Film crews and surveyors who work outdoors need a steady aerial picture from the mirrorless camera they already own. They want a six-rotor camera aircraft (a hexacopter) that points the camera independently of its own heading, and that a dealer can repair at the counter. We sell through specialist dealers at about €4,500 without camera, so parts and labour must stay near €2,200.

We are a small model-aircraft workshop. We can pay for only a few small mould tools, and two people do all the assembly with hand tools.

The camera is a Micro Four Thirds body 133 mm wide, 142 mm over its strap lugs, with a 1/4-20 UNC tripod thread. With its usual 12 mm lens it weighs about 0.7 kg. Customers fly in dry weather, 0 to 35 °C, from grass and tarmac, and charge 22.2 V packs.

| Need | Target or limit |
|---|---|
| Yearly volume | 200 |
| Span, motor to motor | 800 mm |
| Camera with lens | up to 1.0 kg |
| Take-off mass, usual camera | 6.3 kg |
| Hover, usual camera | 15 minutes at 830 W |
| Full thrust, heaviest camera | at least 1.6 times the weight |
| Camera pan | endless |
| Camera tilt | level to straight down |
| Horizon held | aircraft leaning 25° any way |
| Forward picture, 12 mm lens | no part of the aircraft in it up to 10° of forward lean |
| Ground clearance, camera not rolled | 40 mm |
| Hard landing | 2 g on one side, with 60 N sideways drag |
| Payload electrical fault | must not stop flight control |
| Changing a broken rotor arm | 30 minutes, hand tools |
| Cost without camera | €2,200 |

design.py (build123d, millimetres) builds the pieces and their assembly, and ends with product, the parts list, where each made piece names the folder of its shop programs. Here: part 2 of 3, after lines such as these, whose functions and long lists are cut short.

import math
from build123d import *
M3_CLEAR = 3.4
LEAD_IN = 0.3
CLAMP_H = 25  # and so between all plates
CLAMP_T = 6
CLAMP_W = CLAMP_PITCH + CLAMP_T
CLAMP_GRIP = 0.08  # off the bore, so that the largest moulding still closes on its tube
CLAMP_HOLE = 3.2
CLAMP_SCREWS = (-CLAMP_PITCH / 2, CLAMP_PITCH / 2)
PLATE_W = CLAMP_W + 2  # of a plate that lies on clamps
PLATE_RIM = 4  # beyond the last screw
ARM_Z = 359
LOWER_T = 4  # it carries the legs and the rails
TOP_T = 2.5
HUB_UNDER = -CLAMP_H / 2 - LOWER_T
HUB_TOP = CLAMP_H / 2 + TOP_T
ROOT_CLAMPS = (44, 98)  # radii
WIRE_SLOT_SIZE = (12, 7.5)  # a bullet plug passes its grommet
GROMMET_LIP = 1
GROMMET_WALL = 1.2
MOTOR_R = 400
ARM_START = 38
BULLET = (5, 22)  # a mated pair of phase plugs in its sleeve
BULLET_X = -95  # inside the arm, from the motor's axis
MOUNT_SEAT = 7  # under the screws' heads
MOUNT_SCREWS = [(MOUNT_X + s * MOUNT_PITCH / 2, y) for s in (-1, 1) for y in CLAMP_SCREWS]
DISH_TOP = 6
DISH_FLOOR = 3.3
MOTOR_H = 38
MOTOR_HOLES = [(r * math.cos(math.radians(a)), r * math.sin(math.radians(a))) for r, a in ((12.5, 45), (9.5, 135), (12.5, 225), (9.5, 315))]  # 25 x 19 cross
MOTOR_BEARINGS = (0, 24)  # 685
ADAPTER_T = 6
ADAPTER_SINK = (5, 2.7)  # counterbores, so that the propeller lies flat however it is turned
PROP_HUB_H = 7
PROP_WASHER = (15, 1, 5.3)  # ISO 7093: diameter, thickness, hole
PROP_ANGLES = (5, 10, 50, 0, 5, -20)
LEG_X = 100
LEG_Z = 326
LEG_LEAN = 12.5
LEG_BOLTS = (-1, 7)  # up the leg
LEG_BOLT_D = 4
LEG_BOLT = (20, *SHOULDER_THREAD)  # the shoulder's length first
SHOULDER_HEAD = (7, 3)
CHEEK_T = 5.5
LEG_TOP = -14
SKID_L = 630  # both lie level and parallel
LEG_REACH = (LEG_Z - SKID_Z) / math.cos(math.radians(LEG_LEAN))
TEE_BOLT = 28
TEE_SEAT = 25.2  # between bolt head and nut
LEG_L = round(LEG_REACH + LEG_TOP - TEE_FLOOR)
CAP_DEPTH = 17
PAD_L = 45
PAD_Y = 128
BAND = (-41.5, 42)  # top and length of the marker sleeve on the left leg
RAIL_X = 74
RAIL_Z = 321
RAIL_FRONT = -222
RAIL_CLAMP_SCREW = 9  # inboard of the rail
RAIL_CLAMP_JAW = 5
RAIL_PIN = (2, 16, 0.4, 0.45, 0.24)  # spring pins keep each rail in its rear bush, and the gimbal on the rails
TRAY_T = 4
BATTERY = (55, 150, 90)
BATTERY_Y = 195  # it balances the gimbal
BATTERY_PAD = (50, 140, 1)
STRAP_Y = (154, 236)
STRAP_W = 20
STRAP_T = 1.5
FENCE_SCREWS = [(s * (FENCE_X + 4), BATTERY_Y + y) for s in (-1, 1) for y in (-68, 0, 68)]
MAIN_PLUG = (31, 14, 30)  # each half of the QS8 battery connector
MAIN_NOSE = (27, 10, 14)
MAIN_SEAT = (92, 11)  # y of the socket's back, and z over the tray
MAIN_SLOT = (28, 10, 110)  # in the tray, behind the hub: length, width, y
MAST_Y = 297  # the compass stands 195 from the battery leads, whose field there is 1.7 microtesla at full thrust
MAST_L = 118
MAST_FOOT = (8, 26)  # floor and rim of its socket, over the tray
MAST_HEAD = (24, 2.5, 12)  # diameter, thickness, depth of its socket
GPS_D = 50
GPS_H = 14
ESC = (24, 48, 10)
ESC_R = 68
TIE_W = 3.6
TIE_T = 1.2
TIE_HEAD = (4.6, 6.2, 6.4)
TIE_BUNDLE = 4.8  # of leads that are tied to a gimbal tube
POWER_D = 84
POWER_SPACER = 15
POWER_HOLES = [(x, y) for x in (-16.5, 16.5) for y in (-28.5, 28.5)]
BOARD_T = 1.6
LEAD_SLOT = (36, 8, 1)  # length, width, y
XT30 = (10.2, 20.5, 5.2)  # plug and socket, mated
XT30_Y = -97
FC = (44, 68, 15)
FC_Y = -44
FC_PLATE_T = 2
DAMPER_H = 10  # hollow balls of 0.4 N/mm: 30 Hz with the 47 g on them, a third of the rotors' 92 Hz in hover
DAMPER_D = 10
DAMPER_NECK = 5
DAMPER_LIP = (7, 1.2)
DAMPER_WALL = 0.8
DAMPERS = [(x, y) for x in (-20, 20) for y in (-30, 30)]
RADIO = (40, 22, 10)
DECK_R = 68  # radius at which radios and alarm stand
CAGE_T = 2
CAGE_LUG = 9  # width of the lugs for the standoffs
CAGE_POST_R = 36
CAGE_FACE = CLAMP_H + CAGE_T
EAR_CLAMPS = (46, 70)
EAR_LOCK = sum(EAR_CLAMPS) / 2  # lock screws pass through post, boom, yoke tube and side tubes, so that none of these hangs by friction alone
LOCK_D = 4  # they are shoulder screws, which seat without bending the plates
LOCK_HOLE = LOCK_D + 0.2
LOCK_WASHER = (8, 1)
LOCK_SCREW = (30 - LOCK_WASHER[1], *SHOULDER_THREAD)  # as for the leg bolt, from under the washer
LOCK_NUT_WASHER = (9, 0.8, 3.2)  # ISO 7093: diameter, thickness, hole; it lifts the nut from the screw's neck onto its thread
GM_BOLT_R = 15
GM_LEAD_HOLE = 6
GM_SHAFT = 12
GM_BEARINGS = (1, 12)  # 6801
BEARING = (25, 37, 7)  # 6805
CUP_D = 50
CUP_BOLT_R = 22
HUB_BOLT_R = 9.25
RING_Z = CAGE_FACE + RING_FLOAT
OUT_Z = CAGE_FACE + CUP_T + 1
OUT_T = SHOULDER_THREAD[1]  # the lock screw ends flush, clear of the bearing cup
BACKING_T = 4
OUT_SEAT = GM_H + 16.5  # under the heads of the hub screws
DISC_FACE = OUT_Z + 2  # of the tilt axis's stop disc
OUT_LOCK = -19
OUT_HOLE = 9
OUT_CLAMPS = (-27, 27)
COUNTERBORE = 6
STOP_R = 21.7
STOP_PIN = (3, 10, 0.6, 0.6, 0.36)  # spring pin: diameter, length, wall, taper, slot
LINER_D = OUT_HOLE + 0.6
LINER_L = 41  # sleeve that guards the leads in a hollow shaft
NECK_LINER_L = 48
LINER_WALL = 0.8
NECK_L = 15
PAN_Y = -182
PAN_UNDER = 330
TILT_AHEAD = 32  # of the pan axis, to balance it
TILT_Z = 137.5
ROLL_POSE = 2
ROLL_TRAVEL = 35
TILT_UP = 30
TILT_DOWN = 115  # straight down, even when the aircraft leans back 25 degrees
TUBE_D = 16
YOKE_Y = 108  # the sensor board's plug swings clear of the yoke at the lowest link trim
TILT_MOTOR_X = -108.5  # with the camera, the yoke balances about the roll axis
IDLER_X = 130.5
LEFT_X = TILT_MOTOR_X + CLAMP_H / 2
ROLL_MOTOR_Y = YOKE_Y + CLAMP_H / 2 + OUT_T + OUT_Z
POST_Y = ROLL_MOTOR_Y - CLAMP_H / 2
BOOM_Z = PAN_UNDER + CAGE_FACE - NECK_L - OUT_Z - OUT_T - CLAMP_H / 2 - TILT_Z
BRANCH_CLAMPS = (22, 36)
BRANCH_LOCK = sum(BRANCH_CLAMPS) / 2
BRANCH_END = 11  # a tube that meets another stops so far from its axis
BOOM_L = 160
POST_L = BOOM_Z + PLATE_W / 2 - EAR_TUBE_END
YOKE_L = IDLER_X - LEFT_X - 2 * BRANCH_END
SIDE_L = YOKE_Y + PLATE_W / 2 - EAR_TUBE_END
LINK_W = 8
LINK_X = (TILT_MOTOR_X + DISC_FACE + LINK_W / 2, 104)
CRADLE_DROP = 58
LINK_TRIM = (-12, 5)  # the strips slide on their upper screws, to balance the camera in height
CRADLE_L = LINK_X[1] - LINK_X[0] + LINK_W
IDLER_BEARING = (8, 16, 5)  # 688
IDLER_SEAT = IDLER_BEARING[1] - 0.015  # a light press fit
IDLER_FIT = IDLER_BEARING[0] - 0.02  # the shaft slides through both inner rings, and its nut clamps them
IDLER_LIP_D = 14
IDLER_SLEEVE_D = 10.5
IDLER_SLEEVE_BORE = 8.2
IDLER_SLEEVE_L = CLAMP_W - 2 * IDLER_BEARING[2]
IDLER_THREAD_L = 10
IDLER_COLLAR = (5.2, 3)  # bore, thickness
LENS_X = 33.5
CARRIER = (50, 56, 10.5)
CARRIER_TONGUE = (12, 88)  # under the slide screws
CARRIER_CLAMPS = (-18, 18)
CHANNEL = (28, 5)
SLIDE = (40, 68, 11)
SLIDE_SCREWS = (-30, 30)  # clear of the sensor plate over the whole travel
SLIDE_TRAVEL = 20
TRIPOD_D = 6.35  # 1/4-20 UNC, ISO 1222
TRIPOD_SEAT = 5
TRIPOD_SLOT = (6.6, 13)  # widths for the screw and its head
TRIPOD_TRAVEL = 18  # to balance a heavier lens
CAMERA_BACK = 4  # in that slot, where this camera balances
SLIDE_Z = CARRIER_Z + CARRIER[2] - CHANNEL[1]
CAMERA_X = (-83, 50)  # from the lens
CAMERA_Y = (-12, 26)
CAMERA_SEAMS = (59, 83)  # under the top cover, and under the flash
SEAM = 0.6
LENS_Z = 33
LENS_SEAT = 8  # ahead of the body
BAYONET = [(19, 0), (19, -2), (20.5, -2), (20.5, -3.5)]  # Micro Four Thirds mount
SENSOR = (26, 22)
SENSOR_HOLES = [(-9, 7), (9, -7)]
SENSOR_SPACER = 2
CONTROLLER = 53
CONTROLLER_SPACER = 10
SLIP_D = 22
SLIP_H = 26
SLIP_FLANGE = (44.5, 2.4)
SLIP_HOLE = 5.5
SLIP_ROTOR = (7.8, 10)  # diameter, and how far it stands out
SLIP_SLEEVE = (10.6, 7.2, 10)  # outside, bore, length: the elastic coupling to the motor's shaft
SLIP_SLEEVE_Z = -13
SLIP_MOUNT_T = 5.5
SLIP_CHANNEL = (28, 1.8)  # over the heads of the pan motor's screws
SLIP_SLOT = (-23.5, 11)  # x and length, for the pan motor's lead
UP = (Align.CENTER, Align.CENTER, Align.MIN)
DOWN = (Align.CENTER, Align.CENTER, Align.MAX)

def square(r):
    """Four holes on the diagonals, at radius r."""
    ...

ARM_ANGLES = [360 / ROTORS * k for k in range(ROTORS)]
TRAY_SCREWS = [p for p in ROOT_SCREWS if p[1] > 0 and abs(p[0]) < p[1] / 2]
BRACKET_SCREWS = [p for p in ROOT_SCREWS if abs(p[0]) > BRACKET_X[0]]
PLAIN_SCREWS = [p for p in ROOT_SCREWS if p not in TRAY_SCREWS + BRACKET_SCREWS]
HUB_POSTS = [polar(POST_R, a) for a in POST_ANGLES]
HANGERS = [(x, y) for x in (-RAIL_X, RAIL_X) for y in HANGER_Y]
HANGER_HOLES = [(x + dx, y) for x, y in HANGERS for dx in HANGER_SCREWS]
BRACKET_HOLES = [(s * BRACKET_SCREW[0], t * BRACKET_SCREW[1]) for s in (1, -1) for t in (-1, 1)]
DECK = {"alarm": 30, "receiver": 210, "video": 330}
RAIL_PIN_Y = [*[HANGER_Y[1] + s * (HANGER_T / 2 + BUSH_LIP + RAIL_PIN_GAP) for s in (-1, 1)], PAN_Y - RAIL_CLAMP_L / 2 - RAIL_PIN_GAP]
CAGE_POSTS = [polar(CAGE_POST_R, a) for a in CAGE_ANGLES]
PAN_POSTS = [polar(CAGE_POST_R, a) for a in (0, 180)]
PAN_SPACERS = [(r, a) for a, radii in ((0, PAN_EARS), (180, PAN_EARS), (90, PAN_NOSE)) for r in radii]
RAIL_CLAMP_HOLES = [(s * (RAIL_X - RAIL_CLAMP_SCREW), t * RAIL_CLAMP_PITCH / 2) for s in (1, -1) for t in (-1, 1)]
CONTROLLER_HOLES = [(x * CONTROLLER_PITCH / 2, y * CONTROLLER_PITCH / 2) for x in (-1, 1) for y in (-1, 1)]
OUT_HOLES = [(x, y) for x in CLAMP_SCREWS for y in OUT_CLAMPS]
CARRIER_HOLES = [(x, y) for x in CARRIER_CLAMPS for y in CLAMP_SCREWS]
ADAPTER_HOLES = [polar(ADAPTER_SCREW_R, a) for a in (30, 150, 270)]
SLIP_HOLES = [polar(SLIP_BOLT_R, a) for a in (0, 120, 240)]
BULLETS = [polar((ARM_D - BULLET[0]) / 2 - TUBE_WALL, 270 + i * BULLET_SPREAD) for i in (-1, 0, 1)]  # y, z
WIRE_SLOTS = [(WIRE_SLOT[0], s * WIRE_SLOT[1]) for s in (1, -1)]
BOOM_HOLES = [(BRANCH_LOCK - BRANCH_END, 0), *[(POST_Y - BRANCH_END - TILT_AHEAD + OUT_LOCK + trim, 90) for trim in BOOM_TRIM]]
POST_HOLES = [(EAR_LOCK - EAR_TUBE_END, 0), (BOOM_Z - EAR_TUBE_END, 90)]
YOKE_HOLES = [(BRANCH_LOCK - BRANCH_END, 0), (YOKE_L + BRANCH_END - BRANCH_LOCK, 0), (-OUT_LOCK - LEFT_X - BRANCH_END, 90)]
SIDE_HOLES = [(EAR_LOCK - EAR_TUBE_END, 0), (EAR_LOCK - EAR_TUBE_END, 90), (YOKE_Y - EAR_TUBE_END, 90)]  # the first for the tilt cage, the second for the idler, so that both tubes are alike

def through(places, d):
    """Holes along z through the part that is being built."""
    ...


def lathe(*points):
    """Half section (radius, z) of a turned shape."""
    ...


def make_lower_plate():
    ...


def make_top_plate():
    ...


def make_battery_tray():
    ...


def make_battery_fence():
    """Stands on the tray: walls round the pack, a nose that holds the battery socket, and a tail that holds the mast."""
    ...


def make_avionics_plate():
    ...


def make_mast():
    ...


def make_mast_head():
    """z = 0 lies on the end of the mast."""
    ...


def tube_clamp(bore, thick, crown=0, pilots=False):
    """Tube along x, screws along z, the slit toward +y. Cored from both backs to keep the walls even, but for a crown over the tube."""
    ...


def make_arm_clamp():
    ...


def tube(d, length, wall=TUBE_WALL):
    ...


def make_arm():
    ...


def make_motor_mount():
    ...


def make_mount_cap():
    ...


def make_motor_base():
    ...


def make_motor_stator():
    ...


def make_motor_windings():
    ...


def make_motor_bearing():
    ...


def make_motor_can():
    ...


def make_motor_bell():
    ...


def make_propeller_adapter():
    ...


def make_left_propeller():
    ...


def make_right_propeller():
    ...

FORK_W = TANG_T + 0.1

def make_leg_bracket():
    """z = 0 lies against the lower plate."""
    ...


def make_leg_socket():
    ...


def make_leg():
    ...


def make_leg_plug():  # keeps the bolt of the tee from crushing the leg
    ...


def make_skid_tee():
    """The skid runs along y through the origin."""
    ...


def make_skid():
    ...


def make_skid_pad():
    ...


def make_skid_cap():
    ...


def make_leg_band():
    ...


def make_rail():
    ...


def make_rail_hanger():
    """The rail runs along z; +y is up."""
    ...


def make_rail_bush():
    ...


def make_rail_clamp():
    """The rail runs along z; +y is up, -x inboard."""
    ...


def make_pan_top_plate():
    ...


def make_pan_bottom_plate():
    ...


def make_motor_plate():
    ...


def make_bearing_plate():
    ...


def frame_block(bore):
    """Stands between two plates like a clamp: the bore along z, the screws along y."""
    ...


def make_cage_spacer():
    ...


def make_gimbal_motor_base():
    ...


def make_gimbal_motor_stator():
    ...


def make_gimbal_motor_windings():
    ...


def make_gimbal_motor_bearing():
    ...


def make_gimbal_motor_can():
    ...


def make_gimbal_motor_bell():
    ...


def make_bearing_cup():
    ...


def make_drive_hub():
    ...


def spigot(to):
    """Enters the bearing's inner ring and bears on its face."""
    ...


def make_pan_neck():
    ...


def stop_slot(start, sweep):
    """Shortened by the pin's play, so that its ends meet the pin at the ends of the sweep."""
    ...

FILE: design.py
def make_output_plate():
    with BuildPart() as plate:
        revolve(spigot(OUT_Z), Axis.Z)
        with BuildSketch(Plane.XY.offset(OUT_Z)):
            RectangleRounded(PLATE_W, 2 * (OUT_CLAMPS[1] + PLATE_RIM), PLATE_RIM)
        extrude(amount=OUT_T)
        extrude(stop_slot(90 - ROLL_TRAVEL, 2 * ROLL_TRAVEL), OUT_T, dir=(0, 0, 1), mode=Mode.SUBTRACT)
        through([(0, 0)], OUT_HOLE)
        through([*OUT_HOLES, (0, OUT_LOCK)], 3)
        with Locations(*[(x, y, OUT_Z + OUT_T) for x, y in square(HUB_BOLT_R)]):
            CounterBoreHole(CLAMP_HOLE / 2, COUNTERBORE / 2, OUT_Z + OUT_T - OUT_SEAT)
    return plate.part


def make_tilt_block():
    with BuildPart() as block:
        revolve(spigot(OUT_Z), Axis.Z)
        with Locations((0, 0, OUT_Z)):
            Cylinder(CUP_D / 2, DISC_FACE - OUT_Z, align=UP)
        extrude(stop_slot(90 - TILT_DOWN, TILT_DOWN + TILT_UP), DISC_FACE - OUT_Z, dir=(0, 0, 1), mode=Mode.SUBTRACT)
        with BuildSketch(Plane.XY.offset(DISC_FACE)):
            RectangleRounded(CLAMP_H, CLAMP_W, 1)
        extrude(amount=LINK_W)
        through([(0, 0)], OUT_HOLE)
        with Locations(*[(x, y, DISC_FACE + LINK_W) for x, y in square(HUB_BOLT_R)]):
            CounterBoreHole(CLAMP_HOLE / 2, COUNTERBORE / 2, DISC_FACE + LINK_W - OUT_SEAT)
        with Locations(*[(0, y, DISC_FACE + LINK_W / 2) for y in CLAMP_SCREWS]):
            Cylinder(CLAMP_HOLE / 2, CUP_D, rotation=(0, 90, 0), mode=Mode.SUBTRACT)
    return block.part


def make_slip_ring_mount():
    """Bridges the pan motor's screws, from one standoff to the other. The slip ring stands on z = 0."""
    big, small = SLIP_FLANGE[0] / 2, CAGE_LUG / 2
    flank = math.degrees(math.acos((big - small) / CAGE_POST_R))
    with BuildPart() as mount:
        with BuildSketch():
            with BuildLine():
                lug = CenterArc((CAGE_POST_R, 0), small, -flank, 2 * flank)
                rim = CenterArc((0, 0), big, flank, 180 - 2 * flank)
                Line(lug @ 1, rim @ 0)
                mirror(about=Plane.YZ)
                mirror(about=Plane.XZ)
            make_face()
            with Locations((SLIP_SLOT[0], 0)):
                SlotOverall(SLIP_SLOT[1], GM_LEAD_HOLE, mode=Mode.SUBTRACT)
        extrude(amount=SLIP_MOUNT_T)
        with Locations((0, 0, SLIP_MOUNT_T)):
            Box(SLIP_CHANNEL[0], 4 * big, SLIP_CHANNEL[1], align=DOWN, mode=Mode.SUBTRACT)
        through([(0, 0)], GM_SHAFT)
        through(SLIP_HOLES, 5)
        through(PAN_POSTS, M3_CLEAR)
    return mount.part


def make_slip_ring_body():
    with BuildPart() as body:
        Cylinder(SLIP_D / 2, SLIP_H, align=UP)
        fillet(body.edges().group_by(Axis.Z)[-1], 7)
        Cylinder(SLIP_FLANGE[0] / 2, SLIP_FLANGE[1], align=UP)
        Cylinder(SLIP_ROTOR[0] / 2 + 0.05, 20, align=UP, mode=Mode.SUBTRACT)
        through(SLIP_HOLES, SLIP_HOLE)
    return body.part


def make_slip_ring_rotor():
    with BuildPart() as rotor:
        with Locations((0, 0, -SLIP_ROTOR[1])):
            Cylinder(SLIP_ROTOR[0] / 2, SLIP_ROTOR[1] + 19.9, align=UP)
    return rotor.part


def make_slip_ring_sleeve():
    return tube(SLIP_SLEEVE[0], SLIP_SLEEVE[2], (SLIP_SLEEVE[0] - SLIP_SLEEVE[1]) / 2)


# ---------------------------------------------------------------- gimbal frame and cradle
def make_gimbal_clamp():
    return tube_clamp(TUBE_D - CLAMP_GRIP, CLAMP_T)


def locked_tube(length, holes):
    with BuildPart() as part:
        add(tube(TUBE_D, length))
        with Locations(*[Pos(0, 0, z) * Rot(0, 0, angle) for z, angle in holes]):
            Cylinder(LOCK_HOLE / 2, 2 * TUBE_D, rotation=(0, 90, 0), mode=Mode.SUBTRACT)
    return part.part


def make_boom():
    return locked_tube(BOOM_L, BOOM_HOLES)


def make_post():
    return locked_tube(POST_L, POST_HOLES)


def make_yoke_tube():
    return locked_tube(YOKE_L, YOKE_HOLES)


def make_side_tube():
    return locked_tube(SIDE_L, SIDE_HOLES)


def make_cradle_tube():
    return tube(TUBE_D, CRADLE_L)


def clamp_plate(screws, windows, more=(), more_d=LOCK_HOLE, thick=CAGE_T):
    """A rounded rectangle round its screws, with slots (x, y, length, width, angle) to lighten it."""
    (x0, x1), (y0, y1) = [(min(c), max(c)) for c in zip(*screws)]
    with BuildPart() as plate:
        with BuildSketch():
            with Locations(((x0 + x1) / 2, (y0 + y1) / 2)):
                RectangleRounded(x1 - x0 + 2 * PLATE_RIM, y1 - y0 + 2 * PLATE_RIM, PLATE_RIM)
            for x, y, length, width, angle in windows:
                with Locations((x, y)):
                    SlotOverall(length, width, rotation=angle, mode=Mode.SUBTRACT)
        extrude(amount=thick)
        through(screws, M3_CLEAR)
        if more:
            through(more, more_d)
    return plate.part


def make_corner_plate():
    return clamp_plate([(x, y) for x in CLAMP_SCREWS + BRANCH_CLAMPS for y in CLAMP_SCREWS], [(BRANCH_LOCK / 2, 0, 16, 12, 0)], [(0, 0), (BRANCH_LOCK, 0)])


def make_backing_plate():
    return clamp_plate(OUT_HOLES, [(0, 0, 26, 18, 90)], [(0, OUT_LOCK)], thick=BACKING_T)


def make_idler_plate():
    return clamp_plate([(x, y) for x in CLAMP_SCREWS for y in CLAMP_SCREWS + EAR_CLAMPS], [(0, 12, 48, 13, 90)], [(0, EAR_LOCK)])


def make_sensor_plate():
    return clamp_plate(CARRIER_HOLES, [], SENSOR_HOLES, M3_CLEAR)


def make_link_strip():
    """The tilt axis at y = 0, the cradle tube below it."""
    low, high = CLAMP_SCREWS[0] - CRADLE_DROP, CLAMP_SCREWS[1] + LINK_TRIM[1]
    with BuildPart() as strip:
        with BuildSketch():
            with Locations((0, (low + high) / 2)):
                SlotCenterToCenter(high - low, LINK_W, rotation=90)
            with Locations(*[(0, y + sum(LINK_TRIM) / 2) for y in CLAMP_SCREWS]):
                SlotCenterToCenter(LINK_TRIM[1] - LINK_TRIM[0], M3_CLEAR, rotation=90, mode=Mode.SUBTRACT)
        extrude(amount=CAGE_T)
        through([(0, y - CRADLE_DROP) for y in CLAMP_SCREWS], M3_CLEAR)
    return strip.part


def make_idler_block():
    with BuildPart() as block:
        add(frame_block(IDLER_LIP_D))
        with Locations((0, 0, CLAMP_T / 2)):
            Cylinder(IDLER_SEAT / 2, IDLER_BEARING[2], align=DOWN, mode=Mode.SUBTRACT)
        chamfer(block.edges().filter_by(GeomType.CIRCLE).group_by(Axis.Z)[-1].sort_by(SortBy.RADIUS)[-1], LEAD_IN)
    return block.part


IDLER_STUB = LINK_X[1] - IDLER_X + CLAMP_W / 2  # middle of the stub, from the first bearing's face
IDLER_JOURNAL = CLAMP_W - 0.3


def make_idler_shaft():
    r, s, a, b, end = TUBE_D / 2, IDLER_FIT / 2, IDLER_STUB - 5, IDLER_STUB + 5, CLAMP_W + IDLER_THREAD_L
    with BuildPart() as shaft:
        revolve(lathe((0, a), (r - 0.5, a), (r, a + 0.5), (r, b), (IDLER_SLEEVE_D / 2, b + r - IDLER_SLEEVE_D / 2), (IDLER_SLEEVE_D / 2, 0), (s, 0), (s, IDLER_JOURNAL - 0.5),
                      (s - 0.5, IDLER_JOURNAL), (2.5, IDLER_JOURNAL), (2.5, end - 0.6), (1.9, end), (0, end)), Axis.Z)
    return shaft.part


def make_idler_sleeve():
    return tube(IDLER_SLEEVE_D, IDLER_SLEEVE_L, (IDLER_SLEEVE_D - IDLER_SLEEVE_BORE) / 2)


def make_idler_collar():
    return tube(IDLER_SLEEVE_D, IDLER_COLLAR[1], (IDLER_SLEEVE_D - IDLER_COLLAR[0]) / 2)


def make_camera_tray():
    with BuildPart() as tray:
        with BuildSketch() as outline:
            RectangleRounded(*CARRIER[:2], 4)
            RectangleRounded(*CARRIER_TONGUE, 4)
            fillet([v for v in outline.vertices() if abs(v.X) < CHANNEL[0] / 2 and abs(abs(v.Y) - CARRIER[1] / 2) < 0.01], 5)
        extrude(amount=CARRIER[2])
        with Locations((0, 0, CARRIER[2])):
            Box(CHANNEL[0], 2 * CARRIER[1], CHANNEL[1], align=DOWN, mode=Mode.SUBTRACT)
        with BuildSketch():
            with Locations(*[(0, y) for y in SLIDE_SCREWS]):
                SlotCenterToCenter(SLIDE_TRAVEL, M3_CLEAR, rotation=90)  # to balance the tilt axis
            RectangleRounded(18, 26, 5)
        extrude(amount=CARRIER[2], mode=Mode.SUBTRACT)
        through(CARRIER_HOLES, 3)
    return tray.part


SLIDE_W = CHANNEL[0] - 0.2
SLIDE_STEP = CHANNEL[1] + 0.5


def make_camera_plate():
    with BuildPart() as plate:
        with BuildSketch():
            RectangleRounded(*SLIDE[:2], 4)
        extrude(amount=SLIDE[2])
        with Locations((SLIDE_W, 0), (-SLIDE_W, 0)):
            Box(SLIDE_W, 2 * SLIDE[1], SLIDE_STEP, align=UP, mode=Mode.SUBTRACT)
        for width, depth in zip(TRIPOD_SLOT, (SLIDE[2], TRIPOD_SEAT)):
            with BuildSketch():
                SlotCenterToCenter(TRIPOD_TRAVEL, width, rotation=90)
            extrude(amount=depth, mode=Mode.SUBTRACT)
        through([(0, y) for y in SLIDE_SCREWS], 3)
    return plate.part


# ---------------------------------------------------------------- boards
def make_power_board():
    with BuildPart() as board:
        Cylinder(POWER_D / 2, BOARD_T, align=UP)
        through(POWER_HOLES, 3.2)
    return board.part


def square_board(size, holes):
    with BuildPart() as board:
        with BuildSketch():
            RectangleRounded(*size, 2)
        extrude(amount=BOARD_T)
        through(holes, 3.2)
    return board.part


def make_gimbal_board():
    return square_board((CONTROLLER, CONTROLLER), CONTROLLER_HOLES)


def make_sensor_board():
    return square_board(SENSOR, SENSOR_HOLES)


# ---------------------------------------------------------------- bought units
def level(z, x0, x1, y0, y1, r):
    """One level of a lofted case."""
    with BuildSketch(Plane.XY.offset(z), mode=Mode.PRIVATE) as outline:
        with Locations(((x0 + x1) / 2, (y0 + y1) / 2)):
            RectangleRounded(x1 - x0, y1 - y0, r)
    return outline.sketch


def seam(outline):
    """What is cut from round a level of a case, between two of its covers."""
    ring = offset(outline, 2, mode=Mode.PRIVATE) - offset(outline, -SEAM, mode=Mode.PRIVATE)
    return extrude(ring, SEAM / 2, both=True, mode=Mode.PRIVATE)


def dial(r):
    """A ribbed rim on a stem; its top lies at z = 0."""
    with BuildPart() as knob:
        with BuildSketch():
            Circle(r)
            with PolarLocations(r, 18):
                Circle(0.6, mode=Mode.SUBTRACT)
        extrude(amount=-7)
        Cylinder(r - 2, 18, align=DOWN)
    return knob.part


def make_camera():
    """Stands on z = 0 with its tripod socket at the origin, and looks along -y."""
    (x0, x1), (y0, y1), (cover, flash) = CAMERA_X, CAMERA_Y, CAMERA_SEAMS
    with BuildPart() as camera:
        with BuildSketch(Plane.XZ.offset(-y1)) as front:
            Polygon((x0 + 2, 0), (x1 - 1, 0), (x1, 42), (x1 - 1, 71), (0, 74), (x0 + 30, 79), (x0 + 1, 77), align=None)
            fillet(front.vertices(), 8)
        extrude(amount=y1 - y0)
        fillet(camera.edges().filter_by(Plane.XZ), 4)
        stations = [(0.5, 4, 38, -33), (8, 1.2, 40.5, -37), (25, 0.6, 41, -38), (44, 0.6, 40, -35), (cover, 0.6, 40, -40), (68, 1.2, 40, -37), (75, 3.5, 38, -24), (78, 8, 35, -13)]
        grip = [level(z, x0 + a, x0 + b, y, 14, 12) for z, a, b, y in stations]
        loft(grip)
        add(seam(grip[4] + level(cover, x0 + 1.2, x1 - 0.6, y0, y1, 4)), mode=Mode.SUBTRACT)
        finder = [level(56, -36, 34, -18, y1 - 1, 6), level(72, -28, 27, -24, y1 + 3, 6), level(flash, -22.5, 23, -26, y1 + 4, 7), level(90, -19, 20, -19, y1 + 3, 8), level(93, -13, 14, -9, y1, 7)]
        loft(finder)
        add(seam(finder[2]), mode=Mode.SUBTRACT)
        with Locations((0, y0 - 2, LENS_Z)):
            Cylinder(32.5, 2 * (LENS_SEAT - 2), rotation=(90, 0, 0))  # lens mount
        with Locations((0, y0 - LENS_SEAT, LENS_Z)):
            Cylinder(31, 20, rotation=(90, 0, 0), align=UP, mode=Mode.SUBTRACT)
            add(revolve(lathe((0, 0), *BAYONET, (0, BAYONET[-1][1])), Axis.Z, mode=Mode.PRIVATE), rotation=(90, 0, 0), mode=Mode.SUBTRACT)
        with Locations(Pos(x0 + 21, -29, 70) * Rot(28, 0, 0)):
            Cylinder(8, 5)
            Cylinder(5, 8)  # shutter button
        with Locations((x0 + 21, -16, 71.5)):
            Cylinder(8, 3.5, rotation=(90, 0, 0))  # front wheel
        with Locations((38, y0, 63), (39, y0, 22), (-36, y0, 68)):
            Cylinder(3.5, 5, rotation=(90, 0, 0))  # flash socket, lens release, focus lamp
        with Locations((x0 - 1, 4, 66), (x1, 4, 64)):
            Box(8, 3, 9)  # strap lugs
        with Locations((x0 - 2.5, 4, 66), (x1 + 1.8, 4, 64)):
            Box(2, 3, 5, mode=Mode.SUBTRACT)
        with Locations((0, y1 + 8, 78)):
            Box(34, 16, 22)  # eyecup
        with Locations((4, y1 + 2, 32)):
            Box(80, 6, 52)  # screen
        with Locations((0, 12, 93)):
            Box(20, 18, 3)  # hot shoe
        add([Pos(36, 4, 86) * dial(9), Pos(-38, 2, 92) * dial(10)])  # drive dial and mode dial
        Cylinder(TRIPOD_D / 2, 6, align=UP, mode=Mode.SUBTRACT)
    return camera.part


def make_lens():
    with BuildPart() as lens:
        revolve(lathe((0, BAYONET[-1][1]), *BAYONET[::-1], (30, 0), (30, 8), (28.5, 9), (28.5, 13), (29.5, 14), (29.5, 25), (27.5, 26), (27.5, 32), (26, 34), (23.5, 34), (23.5, 31), (19, 30), (19, 28.5), (15, 28), (15, 26.5), (11, 26), (11, 24), (12, 24), (12, 22), (0, 22)), Axis.Z)
        with PolarLocations(29.5, 48):
            with Locations((0, 0, 19.5)):
                Box(1, 1.6, 9, mode=Mode.SUBTRACT)  # ribs of the focus ring
    return lens.part


def make_lens_glass():
    with BuildPart() as glass:
        with BuildSketch(Plane.XZ):
            with BuildLine():
                Polyline((0, 28), (0, 22), (12, 22), (12, 24), (11, 24), (11, 25))
                RadiusArc((11, 25), (0, 28), -22)
            make_face()
        revolve(axis=Axis.Z)
    return glass.part


def case(length, width, height, r):
    with BuildPart() as part:
        with BuildSketch():
            RectangleRounded(length, width, r)
        extrude(amount=height)
        chamfer(part.edges().group_by(Axis.Z)[-1], min(r / 2, 1))
    return part.part


def make_battery():
    with BuildPart() as pack:
        Box(*BATTERY, align=UP)
        fillet(pack.edges(), 3)
    return pack.part


def loop(width, height, thick, along, r):
    """A band round a rectangle that stands on z = 0; the band's width runs along y."""
    with BuildPart() as band:
        with BuildSketch(Plane.XZ):
            with Locations((0, height / 2)):
                RectangleRounded(width + 2 * thick, height + 2 * thick, thick + r)
                RectangleRounded(width, height, r, mode=Mode.SUBTRACT)
        extrude(amount=along / 2, both=True)
    return band.part


def make_battery_pad():
    with BuildPart() as pad:
        with BuildSketch():
            RectangleRounded(*BATTERY_PAD[:2], 5)
        extrude(amount=BATTERY_PAD[2])
    return pad.part


def make_battery_strap():
    height = TRAY_T + BATTERY_PAD[2] + BATTERY[2]
    with BuildPart() as strap:
        add(loop(BATTERY[0], height, STRAP_T, STRAP_W, 0.05))
        with Locations((0, 0, height + STRAP_T)):
            Box(9, STRAP_W + 5, 3, align=UP)  # buckle
    return strap.part


def make_cable_tie():
    with BuildPart() as tie:
        add(loop(ESC[0], ESC[2] + LOWER_T, TIE_T, TIE_W, 0.05))
        with Locations((-(ESC[0] + TIE_HEAD[0]) / 2, 0, 2)):
            Box(*TIE_HEAD)
    return tie.part


TIE_LEADS = (TUBE_D + TIE_BUNDLE) / 2  # from the axis of a tube to the middle of the leads that are tied to it


def make_lead_tie():
    """Round a gimbal tube along z, and the leads that lie on it toward +x."""
    flank = math.degrees(math.acos((TUBE_D - TIE_BUNDLE) / 2 / TIE_LEADS))
    with BuildPart() as tie:
        with BuildSketch():
            for grown, mode in ((TIE_T, Mode.ADD), (0, Mode.SUBTRACT)):
                big, small = TUBE_D / 2 + grown, TIE_BUNDLE / 2 + grown
                with BuildLine():
                    back = CenterArc((0, 0), big, flank, 360 - 2 * flank)
                    nose = CenterArc((TIE_LEADS, 0), small, -flank, 2 * flank)
                    Line(back @ 1, nose @ 0)
                    Line(nose @ 1, back @ 0)
                make_face(mode=mode)
        extrude(amount=TIE_W / 2, both=True)
        with Locations(Rot(0, 0, flank) * Pos((TUBE_D + TIE_HEAD[0]) / 2 + 0.1, -TIE_HEAD[2] / 2, 0)):
            Box(*TIE_HEAD, rotation=(90, 0, 0))
    return tie.part


def oval_grommet(length, width, panel):
    """For a slot in a panel that stands on z = 0."""
    with BuildPart() as grommet:
        with BuildSketch(Plane.XY.offset(-GROMMET_LIP), Plane.XY.offset(panel)):
            SlotOverall(length + 2 * GROMMET_LIP, width + 2 * GROMMET_LIP)
        extrude(amount=GROMMET_LIP)
        with BuildSketch():
            SlotOverall(length, width)
        extrude(amount=panel)
        with BuildSketch():
            SlotOverall(length - 2 * GROMMET_WALL, width - 2 * GROMMET_WALL)
        extrude(amount=2 * panel, both=True, mode=Mode.SUBTRACT)
    return grommet.part


def make_speed_controller():
    with BuildPart() as esc:
        Box(*ESC[:2], ESC[2] - 3, align=UP)
        fillet(esc.edges().filter_by(Axis.Z), 2)
    return esc.part


def make_controller_sink():
    with BuildPart() as sink:
        Box(ESC[0], ESC[1] - 6, 3, align=UP)
        with Locations((0, 0, 3)):
            with GridLocations(4, 0, 5, 1):
                Box(1.6, ESC[1], 1.8, align=DOWN, mode=Mode.SUBTRACT)
    return sink.part


def make_flight_controller():
    with BuildPart() as unit:
        add(case(*FC, 3))
        with Locations(*DAMPERS):
            Box(10, 12, 2 * FC[2], align=UP, mode=Mode.SUBTRACT)
    return unit.part


def make_receiver():
    with BuildPart() as unit:
        add(case(*RADIO, 2))
        with Locations(Pos(14, -6, RADIO[2] - 2) * Rot(40, 0, 0), Pos(14, 6, RADIO[2] - 2) * Rot(-40, 0, 0)):
            Cylinder(1, 32, align=UP)  # aerials
    return unit.part


def make_video_transmitter():
    return case(*RADIO, 2)


def make_video_aerial():
    with BuildPart() as aerial:
        revolve(lathe((0, 0), (4, 0), (4, 9), (2.5, 12), (2, 48), (1, 50), (0, 50)), Axis.Z)
    return aerial.part


def make_voltage_alarm():
    with BuildPart() as unit:
        add(case(*RADIO[:2], 6, 1))
        with Locations((11, 0, 6), (-2, 0, 6)):
            Cylinder(5.5, 5, align=UP)  # sounders
    return unit.part


def make_satellite_receiver():
    with BuildPart() as unit:
        Cylinder(GPS_D / 2, GPS_H, align=UP)
        fillet(unit.edges().group_by(Axis.Z)[-1], 9)
    return unit.part


def keyed(length, width, z):
    """The outline of a plug that goes in one way only."""
    with BuildSketch(Plane.XY.offset(z), mode=Mode.PRIVATE) as outline:
        Rectangle(length, width)
        chamfer(outline.vertices().group_by(Axis.X)[-1], width / 4)
    return outline.sketch


def make_battery_socket():
    with BuildPart() as socket:
        add(case(*MAIN_PLUG, 1.5))
        extrude(keyed(*MAIN_NOSE[:2], MAIN_PLUG[2]), -MAIN_NOSE[2], mode=Mode.SUBTRACT)
    return socket.part


def make_battery_plug():
    with BuildPart() as plug:
        add(case(*MAIN_PLUG, 1.5))
        extrude(keyed(MAIN_NOSE[0] + 0.04, MAIN_NOSE[1] + 0.04, 0), -MAIN_NOSE[2])
    return plug.part


def make_phase_plug():  # both halves as one
    with BuildPart() as plug:
        Cylinder(BULLET[0] / 2, BULLET[1], align=UP)
        chamfer(plug.edges().filter_by(GeomType.CIRCLE), 1)
    return plug.part


def make_gimbal_plug():  # both halves as one
    return case(*XT30, 1.5)


def make_damper():
    """A hollow ball from z = 0 up, with a neck and a lip for the plate at each end."""
    neck, lip, low, high = DAMPER_NECK / 2, DAMPER_LIP[0] / 2, -TOP_T, DAMPER_H + FC_PLATE_T
    with BuildPart() as damper:
        with Locations((0, 0, DAMPER_H / 2)):
            Sphere(DAMPER_D / 2)
        with Locations((0, 0, low)):
            Cylinder(neck, high - low, align=UP)
        for z, align in ((low, DOWN), (0, UP), (DAMPER_H, DOWN), (high, UP)):
            with Locations((0, 0, z)):
                Cylinder(lip, DAMPER_LIP[1], align=align)
        with Locations((0, 0, DAMPER_H / 2)):
            Sphere(DAMPER_D / 2 - DAMPER_WALL, mode=Mode.SUBTRACT)
        through([(0, 0)], DAMPER_NECK - 2.5)
    return damper.part


def cap_screw(d, length, head):
    with BuildPart() as screw:
        revolve(lathe((0, -length), (d * 0.38, -length), (d / 2, d * 0.12 - length), (d / 2, 0), (head / 2, 0), (head / 2, d * 0.9), (head / 2 - d / 10, d), (0, d)), Axis.Z)
        with BuildSketch(Plane.XY.offset(d)):
            RegularPolygon(d * 0.41, 6, major_radius=False)
        extrude(amount=-d * 0.55, mode=Mode.SUBTRACT)
    return screw.part


def button_screw(length, d=3, key=2):
    rim, crown = 0.95 * d, 0.55 * d
    with BuildPart() as screw:
        with BuildSketch(Plane.XZ):
            with BuildLine():
                Polyline((0.4 * d, crown), (0, crown), (0, -length), (0.38 * d, -length), (d / 2, 0.12 * d - length), (d / 2, 0), (rim, 0), (rim, d / 12))
                RadiusArc((rim, d / 12), (0.4 * d, crown), -d)
            make_face()
        revolve(axis=Axis.Z)
        with BuildSketch(Plane.XY.offset(crown)):
            RegularPolygon(key / 2, 6, major_radius=False)
        extrude(amount=-crown * 2 / 3, mode=Mode.SUBTRACT)
    return screw.part


def make_fence_screw():  # pan-head tapping screw 2.9 x 13
    with BuildPart() as screw:
        revolve(lathe((0, -13), (0.3, -13), (1.45, -10.7), (1.45, 0), (2.75, 0), (2.75, 1.4), (1.8, 2.4), (0, 2.4)), Axis.Z)
        with Locations((0, 0, 2.4)):
            with PolarLocations(0, 2, angular_range=180):
                Box(3, 0.7, 1.4, align=DOWN, mode=Mode.SUBTRACT)
    return screw.part


def shoulder_screw(d, length, start, end, washer=(0, 0)):
    """z = 0 bears on the work. A washer under the head is drawn as one with it."""
    (head, high), (washer_d, seat), r, neck, tip = SHOULDER_HEAD, washer, d / 2, -length - start, -length - end
    with BuildPart() as screw:
        revolve(lathe((0, tip), (1.2, tip), (1.5, tip + LEAD_IN), (1.5, neck), (1.1, neck), (1.1, -length), (r - 0.1, -length), (r, 0.1 - length), (r, seat),
                      (head / 2, seat), (head / 2, seat + high - LEAD_IN), (head / 2 - LEAD_IN, seat + high), (0, seat + high)), Axis.Z)
        if seat:
            Cylinder(washer_d / 2, seat, align=UP)
        with BuildSketch(Plane.XY.offset(seat + high)):
            RegularPolygon(1, 6, major_radius=False)
        extrude(amount=-high / 2, mode=Mode.SUBTRACT)
    return screw.part


def plain_washer(d, thick, hole):
    return tube(d, thick, (d - hole) / 2)


def plain_nut(d, flats, height):
    with BuildPart() as nut:
        with BuildSketch():
            RegularPolygon(flats / 2, 6, major_radius=False)
            Circle(d / 2, mode=Mode.SUBTRACT)
        extrude(amount=height)
    return nut.part


def lock_nut(d, flats, body, height):
    with BuildPart() as nut:
        with BuildSketch():
            RegularPolygon(flats / 2, 6, major_radius=False)
        extrude(amount=body)
        Cylinder(flats * 0.46, height, align=UP)
        through([(0, 0)], d)
    return nut.part


def make_tripod_screw():
    with BuildPart() as screw:
        Cylinder(6, 4, align=UP)
        Cylinder(TRIPOD_D / 2, 10.5, align=DOWN)
        with Locations((0, 0, 4)):
            Box(12, 1.6, 2, align=DOWN, mode=Mode.SUBTRACT)
    return screw.part


def spring_pin(d, length, wall, taper, slot):
    """ISO 8752, as it sits in its hole: from z = 0 down, the slot toward -y."""
    with BuildPart() as pin:
        Cylinder(d / 2, length, align=DOWN)
        chamfer(pin.edges().filter_by(GeomType.CIRCLE), taper, wall / 2)
        Cylinder(d / 2 - wall, length, align=DOWN, mode=Mode.SUBTRACT)
        with Locations((0, -d / 2, 0)):
            Box(slot, d, length, align=DOWN, mode=Mode.SUBTRACT)
    return pin.part


# ---------------------------------------------------------------- places
def frame(at, x, z):
    return Plane(at, x, z).location


FLIP = Rot(180, 0, 0)
ALONG_X = Rot(0, 90, 0)
ALONG_Y = Rot(-90, 0, 0)
UPRIGHT = Rot(90, 0, 0)  # z toward the front, y up

HUB = Pos(0, 0, ARM_Z)
ARMS = [HUB * Rot(0, 0, a) for a in ARM_ANGLES]
MOUNTS = [arm * Pos(MOTOR_R, 0, 0) for arm in ARMS]
MOTORS = [mount * Pos(0, 0, DISH_TOP) for mount in MOUNTS]
SPUN = [motor * Rot(0, 0, pose - a) for motor, pose, a in zip(MOTORS, PROP_ANGLES, ARM_ANGLES)]
ADAPTERS = [rotor * Pos(0, 0, MOTOR_H) for rotor in SPUN]
PROPS = [adapter * Pos(0, 0, ADAPTER_T) for adapter in ADAPTERS]
ROOT_SEATS = [arm * Pos(r, 0, 0) for arm in ARMS for r in ROOT_CLAMPS]
SIDES = [Rot(0, 0, 0), Rot(0, 0, 180)]
LEGS = [side * Pos(LEG_X, 0, LEG_Z) * Rot(0, -LEG_LEAN, 0) for side in SIDES]
TEES = [leg * Pos(0, 0, -LEG_REACH) for leg in LEGS]
SKID_ENDS = [tee * Rot(s * 90, 0, 0) for tee in TEES for s in (-1, 1)]
LEG_BOLT_SEATS = [Pos((leg * Pos(0, 0, s)).position) * UPRIGHT for leg in LEGS for s in LEG_BOLTS]
UNDER = HUB * Pos(0, 0, HUB_UNDER)
FLOOR = HUB * Pos(0, 0, -CLAMP_H / 2)
TOP = HUB * Pos(0, 0, HUB_TOP)
CEILING = HUB * Pos(0, 0, CLAMP_H / 2)
POWER = UNDER * Pos(0, 0, -POWER_SPACER) * Rot(0, 180, 0)
FC_PLATE = TOP * Pos(0, FC_Y, DAMPER_H)
ON_DECK = {name: TOP * Rot(0, 0, angle) * Pos(DECK_R, 0, 0) for name, angle in DECK.items()}
TRAY = TOP * Pos(0, 0, TRAY_T)
PACK = TRAY * Pos(0, BATTERY_Y, BATTERY_PAD[2])
MAIN = TRAY * Pos(0, *MAIN_SEAT) * UPRIGHT
MAST_TOP = TRAY * Pos(0, MAST_Y, MAST_FOOT[0] + MAST_L)

GIMBAL = Pos(0, PAN_Y - TILT_AHEAD, TILT_Z)  # where the roll and tilt axes cross
YOKE = GIMBAL * Rot(0, -ROLL_POSE, 0)
ROLL_SEAT = frame((0, ROLL_MOTOR_Y, 0), (0, 0, 1), (0, -1, 0))
PAN = frame((0, PAN_Y, PAN_UNDER + CAGE_FACE), (1, 0, 0), (0, 0, -1))
ROLL = GIMBAL * ROLL_SEAT
TILT = YOKE * frame((TILT_MOTOR_X, 0, 0), (0, 1, 0), (1, 0, 0))
DRIVES = [PAN, ROLL, TILT]
BELLS = [PAN, YOKE * ROLL_SEAT, TILT]
OUTPUTS = [PAN * Pos(0, 0, NECK_L), BELLS[1]]
SLIP = PAN * Pos(0, 0, -CAGE_T - SLIP_MOUNT_T) * FLIP
CONTROL = ROLL * Pos(0, 0, -CAGE_T - CONTROLLER_SPACER) * FLIP
CORNERS = [GIMBAL * frame((0, POST_Y, BOOM_Z), (0, -1, 0), (1, 0, 0)), YOKE * Pos(LEFT_X, YOKE_Y, 0) * FLIP, YOKE * Pos(IDLER_X, YOKE_Y, 0) * Rot(0, 180, 0)]
IDLER = YOKE * Pos(IDLER_X, 0, 0)
IDLER_AXIS = IDLER * Pos(-CLAMP_W / 2, 0, 0) * ALONG_X
LINKS = [YOKE * Pos(x, 0, 0) * UPRIGHT for x in LINK_X]
CARRIER_SEAT = YOKE * Pos(LENS_X, 0, -CRADLE_DROP)
SENSOR_SEAT = CARRIER_SEAT * Pos(0, 0, -CLAMP_H / 2) * FLIP

SLIDER = YOKE * Pos(LENS_X, 0, SLIDE_Z)
CAMERA = SLIDER * Pos(0, CAMERA_BACK, SLIDE[2])
LENS = CAMERA * Pos(0, CAMERA_Y[0] - LENS_SEAT, LENS_Z) * UPRIGHT
PAN_SEATS = [PAN * Rot(0, 0, a) * Pos(r, 0, CLAMP_H / 2) for r, a in PAN_SPACERS]
POSTS = [(PAN, p) for p in PAN_POSTS] + [(drive, p) for drive in (ROLL, TILT) for p in CAGE_POSTS]
BOOM_TIE, YOKE_TIE = 86, -44  # along each tube, from where the axes cross
LEAD_TIES = [GIMBAL * frame((0, BOOM_TIE, BOOM_Z), (1, 0, 0), (0, 1, 0)), YOKE * frame((YOKE_TIE, YOKE_Y, 0), (0, 0, 1), (1, 0, 0))]
STAND = Rot(0, 90, 0) * Rot(0, 0, 90)  # a frame block in a clamp's seat


def corner_seats(corner):
    return [corner * Pos(x, 0, 0) for x in BRANCH_CLAMPS] + [corner * Pos(0, y, 0) * Rot(0, 0, 90) for y in CLAMP_SCREWS]


def output_seats(output):
    return [output * Pos(0, y, OUT_Z + OUT_T + CLAMP_H / 2) * Rot(0, 0, 90) for y in OUT_CLAMPS]


def ear_seats(drive):
    return [drive * Pos(x, 0, CLAMP_H / 2) * FLIP for x in EAR_CLAMPS]


# Seats of the gimbal's through screws: the tube runs along x, the heads are at +z
CLAMPED = {
    "boom": output_seats(OUTPUTS[0]),
    "boom corner": corner_seats(CORNERS[0]),
    "roll cage": ear_seats(ROLL),
    "yoke": output_seats(OUTPUTS[1]),
    "left corner": corner_seats(CORNERS[1]),
    "right corner": corner_seats(CORNERS[2]),
    "tilt cage": ear_seats(TILT),
    "idler": [IDLER * Pos(0, y, 0) * Rot(0, 0, 90) * FLIP for y in EAR_CLAMPS],
    "links": [LINKS[0] * Pos(0, -CRADLE_DROP, 0), LINKS[1] * Pos(0, -CRADLE_DROP, 0), LINKS[1]],
    "carrier": [CARRIER_SEAT * Pos(x, 0, 0) * FLIP for x in CARRIER_CLAMPS],
}
SCREWED = {**CLAMPED, "tilt block": [LINKS[0]]}
BLOCK_SEATS = PAN_SEATS + [IDLER * Pos(x, 0, 0) for x in CLAMP_SCREWS]
BACKED = ("boom", "yoke")
NUTTED = {name: seats for name, seats in SCREWED.items() if name not in (*BACKED, "carrier")}
# Seats of the lock screws, likewise: the clamps hold, and these catch what slips
LOCKED = {
    **{name: [output * Pos(0, OUT_LOCK, OUT_Z + OUT_T + CLAMP_H / 2)] for name, output in zip(BACKED, OUTPUTS)},
    "boom corner": [CORNERS[0], CORNERS[0] * Pos(BRANCH_LOCK, 0, 0)],
    "roll cage": [ROLL * Pos(EAR_LOCK, 0, CLAMP_H / 2) * FLIP],
    "left corner": [CORNERS[1], CORNERS[1] * Pos(BRANCH_LOCK, 0, 0)],
    "right corner": [CORNERS[2], CORNERS[2] * Pos(BRANCH_LOCK, 0, 0)],
    "tilt cage": [TILT * Pos(EAR_LOCK, 0, CLAMP_H / 2) * FLIP],
    "idler": [IDLER * Pos(0, EAR_LOCK, 0) * FLIP],
}
LOCK_NUTTED = {name: seats for name, seats in LOCKED.items() if name not in BACKED}


def every(table):
    return [seat for seats in table.values() for seat in seats]


if __name__ == "__main__":
    arm_clamp, gimbal_clamp, arm, motor_mount, mount_cap = make_arm_clamp(), make_gimbal_clamp(), make_arm(), make_motor_mount(), make_mount_cap()
    motor_base, motor_stator, motor_windings, motor_bearing, motor_can, motor_bell = make_motor_base(), make_motor_stator(), make_motor_windings(), make_motor_bearing(), make_motor_can(), make_motor_bell()
    gm_base, gm_stator, gm_windings = make_gimbal_motor_base(), make_gimbal_motor_stator(), make_gimbal_motor_windings()
    gm_bearing, gm_can, gm_bell = make_gimbal_motor_bearing(), make_gimbal_motor_can(), make_gimbal_motor_bell()
    adapter, left_prop, right_prop = make_propeller_adapter(), make_left_propeller(), make_right_propeller()
    bracket, leg_socket, leg, tee, skid, pad, cap = make_leg_bracket(), make_leg_socket(), make_leg(), make_skid_tee(), make_skid(), make_skid_pad(), make_skid_cap()
    rail, hanger, bush, rail_clamp = make_rail(), make_rail_hanger(), make_rail_bush(), make_rail_clamp()
    esc, sink, tie, strap, damper = make_speed_controller(), make_controller_sink(), make_cable_tie(), make_battery_strap(), make_damper()
    cup, drive_hub, output_plate, backing_plate, cage_spacer = make_bearing_cup(), make_drive_hub(), make_output_plate(), make_backing_plate(), make_cage_spacer()
    motor_plate, bearing_plate, corner_plate, idler_plate, idler_block = make_motor_plate(), make_bearing_plate(), make_corner_plate(), make_idler_plate(), make_idler_block()
    side_tube, link_strip, stop_pin, liner = make_side_tube(), make_link_strip(), spring_pin(*STOP_PIN), tube(LINER_D, LINER_L, LINER_WALL)
    leg_plug, rail_pin, lead_tie, grommet = make_leg_plug(), spring_pin(*RAIL_PIN), make_lead_tie(), oval_grommet(*WIRE_SLOT_SIZE, LOWER_T)
    outer_ring, inner_ring = tube(BEARING[1], BEARING[2], 4.05), tube(28.8, BEARING[2], 1.9)
    idler_outer, idler_inner = tube(IDLER_BEARING[1], IDLER_BEARING[2], 2.65), tube(10.6, IDLER_BEARING[2], 1.3)
    m3 = {length: cap_screw(3, length, 5.5) for length in (12, 16, 20, 30, 35, 45)}
    button = {length: button_screw(length) for length in (6, 8, 10, 12)}
    adapter_screw, nut, nut5, washer5 = cap_screw(2.5, 8, 4.5), lock_nut(3, 5.5, 2.4, 4), lock_nut(5, 8, 4.7, 6.2), plain_washer(*PROP_WASHER)
    leg_bolt, lock_screw, washer3 = shoulder_screw(LEG_BOLT_D, *LEG_BOLT), shoulder_screw(LOCK_D, *LOCK_SCREW, LOCK_WASHER), plain_washer(*LOCK_NUT_WASHER)
    fence_screw, slip_screw, phase_plug = make_fence_screw(), button_screw(6, 5, 3), make_phase_plug()
    standoff, power_spacer, board_spacer, sensor_spacer = tube(6, CLAMP_H, 1.5), tube(6, POWER_SPACER, 1.5), tube(6, CONTROLLER_SPACER, 1.5), tube(6, SENSOR_SPACER, 1.4)
    root_nut, half = plain_nut(3, 5.5, 2.4), CLAMP_H / 2

    assembly = Compound(children=[
        UNDER * make_lower_plate(),  # Lower plate-1
        CEILING * make_top_plate(),  # Top plate-1
        *[place * Pos(*p, HUB_UNDER) * grommet for place in ARMS for p in WIRE_SLOTS],  # Lower grommet
        CEILING * Pos(0, LEAD_SLOT[2], 0) * oval_grommet(*LEAD_SLOT[:2], TOP_T),  # Top grommet-1
        *[seat * arm_clamp for seat in ROOT_SEATS],  # Arm clamp
        *[TOP * Pos(p) * m3[35] for p in PLAIN_SCREWS + BRACKET_SCREWS],  # Root screw
        *[TRAY * Pos(p) * m3[45] for p in TRAY_SCREWS],  # Tray screw
        *[UNDER * Pos(p) * FLIP * root_nut for p in PLAIN_SCREWS],  # Root nut
        *[UNDER * Pos(p) * FLIP * nut for p in TRAY_SCREWS],  # Tray nut
        *[FLOOR * Pos(p) * standoff for p in HUB_POSTS],  # Hub standoff
        *[face * Pos(p) * turn * button[8] for face, turn in ((UNDER, FLIP), (TOP, Pos())) for p in HUB_POSTS],  # Hub standoff screw
        *[place * Pos(ARM_START, 0, 0) * ALONG_X * arm for place in ARMS],  # Arm
        *[place * Pos(BULLET_X, *p) * ALONG_X * phase_plug for place in MOUNTS for p in BULLETS],  # Phase plug
        *[place * motor_mount for place in MOUNTS],  # Motor mount
        *[place * mount_cap for place in MOUNTS],  # Mount cap
        *[place * Pos(*p, MOUNT_SEAT) * m3[16] for place in MOUNTS for p in MOUNT_SCREWS],  # Mount screw
        *[place * motor_base for place in MOTORS],  # Motor base
        *[place * motor_stator for place in MOTORS],  # Motor stator
        *[place * motor_windings for place in MOTORS],  # Motor windings
        *[place * Pos(0, 0, z) * motor_bearing for place in MOTORS for z in MOTOR_BEARINGS],  # Motor bearing
        *[place * motor_can for place in SPUN],  # Motor magnet ring
        *[place * motor_bell for place in SPUN],  # Motor bell
        *[place * Pos(*p, DISH_FLOOR) * FLIP * button[6] for place in MOUNTS for p in MOTOR_HOLES],  # Motor screw
        *[place * adapter for place in ADAPTERS],  # Propeller adapter
        *[place * Pos(*p, ADAPTER_T - ADAPTER_SINK[1]) * adapter_screw for place in ADAPTERS for p in ADAPTER_HOLES],  # Adapter screw
        *[place * left_prop for place in PROPS[0::2]],  # Left propeller
        *[place * right_prop for place in PROPS[1::2]],  # Right propeller
        *[place * Pos(0, 0, PROP_HUB_H) * washer5 for place in PROPS],  # Propeller washer
        *[place * Pos(0, 0, PROP_HUB_H + PROP_WASHER[1]) * nut5 for place in PROPS],  # Propeller nut

        *[UNDER * side * bracket for side in SIDES],  # Leg bracket
        *[FLOOR * Pos(p) * button[8] for p in BRACKET_HOLES],  # Bracket screw
        *[place * leg_socket for place in LEGS],  # Leg socket
        *[seat * Pos(0, 0, FORK_W / 2 + CHEEK_T) * leg_bolt for seat in LEG_BOLT_SEATS],  # Leg bolt
        *[seat * FLIP * Pos(0, 0, FORK_W / 2 + CHEEK_T) * nut for seat in LEG_BOLT_SEATS],  # Leg nut
        *[place * Pos(0, 0, LEG_TOP - LEG_L) * leg for place in LEGS],  # Leg
        *[place * Pos(0, 0, LEG_TOP - LEG_L) * leg_plug for place in LEGS],  # Leg plug
        LEGS[1] * Pos(0, 0, BAND[0] - BAND[1]) * make_leg_band(),  # Leg band-1
        *[place * tee for place in TEES],  # Skid tee
        *[place * Pos(TEE_SEAT / 2, 0, TEE_BOLT) * ALONG_X * m3[30] for place in TEES],  # Tee bolt
        *[place * Pos(-TEE_SEAT / 2, 0, TEE_BOLT) * ALONG_X * FLIP * nut for place in TEES],  # Tee nut
        *[place * Pos(0, -SKID_L / 2, 0) * ALONG_Y * skid for place in TEES],  # Skid
        *[end * Pos(0, 0, PAD_Y - PAD_L / 2) * pad for end in SKID_ENDS],  # Skid pad
        *[end * Pos(0, 0, SKID_L / 2 - CAP_DEPTH) * cap for end in SKID_ENDS],  # Skid cap

        *[Pos(*p, RAIL_Z) * UPRIGHT * hanger for p in HANGERS],  # Rail hanger
        *[FLOOR * Pos(p) * button[10] for p in HANGER_HOLES],  # Hanger screw
        *[Pos(*p, RAIL_Z) * UPRIGHT * bush for p in HANGERS],  # Rail bush
        *[Pos(x, RAIL_FRONT, RAIL_Z) * ALONG_Y * rail for x in (-RAIL_X, RAIL_X)],  # Rail
        *[Pos(x + RAIL_PIN[1] / 2, y, RAIL_Z) * ALONG_X * rail_pin for x in (-RAIL_X, RAIL_X) for y in RAIL_PIN_Y],  # Rail pin

        POWER * make_power_board(),  # Power board-1
        *[UNDER * Pos(*p, -POWER_SPACER) * power_spacer for p in POWER_HOLES],  # Power board spacer
        *[face * Pos(p) * button[8] for face in (FLOOR, POWER * Pos(0, 0, BOARD_T)) for p in POWER_HOLES],  # Power board screw
        *[place * Pos(ESC_R, 0, HUB_UNDER) * FLIP * esc for place in ARMS],  # Speed controller
        *[place * Pos(ESC_R, 0, HUB_UNDER - ESC[2] + 3) * FLIP * sink for place in ARMS],  # Speed controller sink
        *[place * Pos(ESC_R, 0, HUB_UNDER - ESC[2]) * tie for place in ARMS],  # Cable tie
        TOP * make_battery_tray(),  # Battery tray-1
        TOP * Pos(0, MAIN_SLOT[2], 0) * oval_grommet(*MAIN_SLOT[:2], TRAY_T),  # Tray grommet-1
        TRAY * Pos(0, BATTERY_Y, 0) * make_battery_pad(),  # Battery pad-1
        TRAY * make_battery_fence(),  # Battery fence-1
        *[TOP * Pos(p) * FLIP * fence_screw for p in FENCE_SCREWS],  # Fence screw
        PACK * make_battery(),  # Battery-1
        *[TOP * Pos(0, y, 0) * strap for y in STRAP_Y],  # Battery strap
        MAIN * make_battery_socket(),  # Battery socket-1
        MAIN * Pos(0, 0, MAIN_PLUG[2]) * make_battery_plug(),  # Battery plug-1
        CEILING * Pos(0, XT30_Y, 0) * FLIP * make_gimbal_plug(),  # Gimbal plug-1
        *[TOP * Pos(x, y + FC_Y, 0) * damper for x, y in DAMPERS],  # Damper
        FC_PLATE * make_avionics_plate(),  # Avionics plate-1
        FC_PLATE * Pos(0, 0, FC_PLATE_T) * make_flight_controller(),  # Flight controller-1
        ON_DECK["receiver"] * make_receiver(),  # Radio receiver-1
        ON_DECK["video"] * make_video_transmitter(),  # Video transmitter-1
        ON_DECK["video"] * Pos(-14, -4, RADIO[2]) * make_video_aerial(),  # Video aerial-1
        ON_DECK["alarm"] * make_voltage_alarm(),  # Voltage alarm-1
        MAST_TOP * Pos(0, 0, -MAST_L) * make_mast(),  # Mast-1
        MAST_TOP * make_mast_head(),  # Mast head-1
        MAST_TOP * Pos(0, 0, MAST_HEAD[1]) * make_satellite_receiver(),  # Satellite receiver-1

        PAN * Pos(0, 0, -CAGE_T) * make_pan_top_plate(),  # Pan top plate-1
        PAN * Pos(0, 0, CLAMP_H) * make_pan_bottom_plate(),  # Pan bottom plate-1
        *[seat * STAND * cage_spacer for seat in PAN_SEATS],  # Cage spacer
        *[Pos(0, PAN_Y, RAIL_Z) * side * Pos(RAIL_X, 0, 0) * UPRIGHT * rail_clamp for side in SIDES],  # Rail clamp
        *[PAN * Pos(*p, CLAMP_H) * FLIP * button[8] for p in RAIL_CLAMP_HOLES],  # Rail clamp screw
        *[Pos(s * (RAIL_X - RAIL_CLAMP_SCREW), PAN_Y, RAIL_Z - RAIL_CLAMP_JAW) * FLIP * m3[12] for s in (1, -1)],  # Pinch screw
        SLIP * FLIP * make_slip_ring_mount(),  # Slip ring mount-1
        *[SLIP * Pos(p) * button[12] for p in PAN_POSTS],  # Slip ring mount screw
        SLIP * make_slip_ring_body(),  # Slip ring body-1
        SLIP * make_slip_ring_rotor(),  # Slip ring rotor-1
        SLIP * Pos(0, 0, SLIP_SLEEVE_Z) * make_slip_ring_sleeve(),  # Slip ring sleeve-1
        *[SLIP * Pos(*p, SLIP_FLANGE[1]) * slip_screw for p in SLIP_HOLES],  # Slip ring screw
        *[drive * Pos(0, 0, -CAGE_T) * motor_plate for drive in DRIVES[1:]],  # Motor plate
        *[drive * Pos(0, 0, CLAMP_H) * bearing_plate for drive in DRIVES[1:]],  # Bearing plate
        *[drive * Pos(p) * standoff for drive, p in POSTS],  # Cage standoff
        *[drive * Pos(*p, CAGE_FACE) * button[8] for drive, p in POSTS],  # Cage screw
        *[drive * Pos(*p, -CAGE_T) * FLIP * button[8] for drive in DRIVES[1:] for p in CAGE_POSTS],  # Motor plate screw
        *[drive * gm_base for drive in DRIVES],  # Gimbal motor base
        *[drive * gm_stator for drive in DRIVES],  # Gimbal motor stator
        *[drive * gm_windings for drive in DRIVES],  # Gimbal motor windings
        *[drive * Pos(0, 0, z) * gm_bearing for drive in DRIVES for z in GM_BEARINGS],  # Gimbal motor bearing
        *[bell * gm_can for bell in BELLS],  # Gimbal motor magnet ring
        *[bell * gm_bell for bell in BELLS],  # Gimbal motor bell
        *[drive * Pos(*p, -CAGE_T) * FLIP * button[6] for drive in DRIVES for p in square(GM_BOLT_R)],  # Gimbal motor screw
        *[drive * Pos(0, 0, CAGE_FACE) * cup for drive in DRIVES],  # Bearing cup
        *[drive * Pos(*p, CLAMP_H) * FLIP * button[8] for drive in DRIVES for p in square(CUP_BOLT_R)],  # Cup screw
        *[drive * Pos(0, 0, RING_Z) * outer_ring for drive in DRIVES],  # Drive bearing outer ring
        *[drive * Pos(0, 0, RING_Z) * inner_ring for drive in DRIVES],  # Drive bearing inner ring
        *[drive * Pos(0, STOP_R, DISC_FACE - 0.2) * Rot(0, 0, 90) * stop_pin for drive in DRIVES[1:]],  # Stop pin
        *[bell * drive_hub for bell in BELLS],  # Drive hub
        PAN * make_pan_neck(),  # Pan neck-1
        *[output * output_plate for output in OUTPUTS],  # Output plate
        TILT * make_tilt_block(),  # Tilt block-1
        *[OUTPUTS[0] * Pos(*p, OUT_SEAT) * m3[35] for p in square(HUB_BOLT_R)],  # Neck screw
        *[bell * Pos(*p, OUT_SEAT) * m3[20] for bell in BELLS[1:] for p in square(HUB_BOLT_R)],  # Hub screw
        OUTPUTS[0] * Pos(0, 0, OUT_Z + OUT_T - NECK_LINER_L) * tube(LINER_D, NECK_LINER_L, LINER_WALL),  # Neck liner-1
        *[bell * Pos(0, 0, z - LINER_L) * liner for bell, z in zip(BELLS[1:], (OUT_Z + OUT_T, DISC_FACE + LINK_W))],  # Shaft liner
        CONTROL * make_gimbal_board(),  # Gimbal board-1
        *[CONTROL * Pos(*p, -CONTROLLER_SPACER) * board_spacer for p in CONTROLLER_HOLES],  # Gimbal board spacer
        *[CONTROL * Pos(*p, z) * turn * button[6] for z, turn in ((-CONTROLLER_SPACER - CAGE_T, FLIP), (BOARD_T, Pos())) for p in CONTROLLER_HOLES],  # Gimbal board screw

        *[seat * gimbal_clamp for seat in every(CLAMPED)],  # Gimbal clamp
        *[seat * side * Pos(0, y, half + CAGE_T) * button[8] for seat in BLOCK_SEATS for side in (Pos(), FLIP) for y in CLAMP_SCREWS],  # Block screw
        *[seat * Pos(0, y, half + (BACKING_T if name in BACKED else CAGE_T)) * m3[35] for name, seats in SCREWED.items() for seat in seats for y in CLAMP_SCREWS],  # Clamp screw
        *[seat * FLIP * Pos(0, -y, half + CAGE_T) * nut for seat in every(NUTTED) for y in CLAMP_SCREWS],  # Clamp nut
        *[seat * Pos(0, 0, half + (BACKING_T if name in BACKED else CAGE_T)) * lock_screw for name, seats in LOCKED.items() for seat in seats],  # Lock screw
        *[seat * FLIP * Pos(0, 0, half + CAGE_T) * washer3 for seat in every(LOCK_NUTTED)],  # Lock nut washer
        *[seat * FLIP * Pos(0, 0, half + CAGE_T + LOCK_NUT_WASHER[1]) * nut for seat in every(LOCK_NUTTED)],  # Lock nut
        *[output * Pos(0, 0, OUT_Z + OUT_T + CLAMP_H) * backing_plate for output in OUTPUTS],  # Backing plate
        *[corner * Pos(0, 0, z) * corner_plate for corner in CORNERS for z in (-half - CAGE_T, half)],  # Corner plate
        CORNERS[0] * Pos(BRANCH_END, 0, 0) * ALONG_X * make_boom(),  # Boom-1
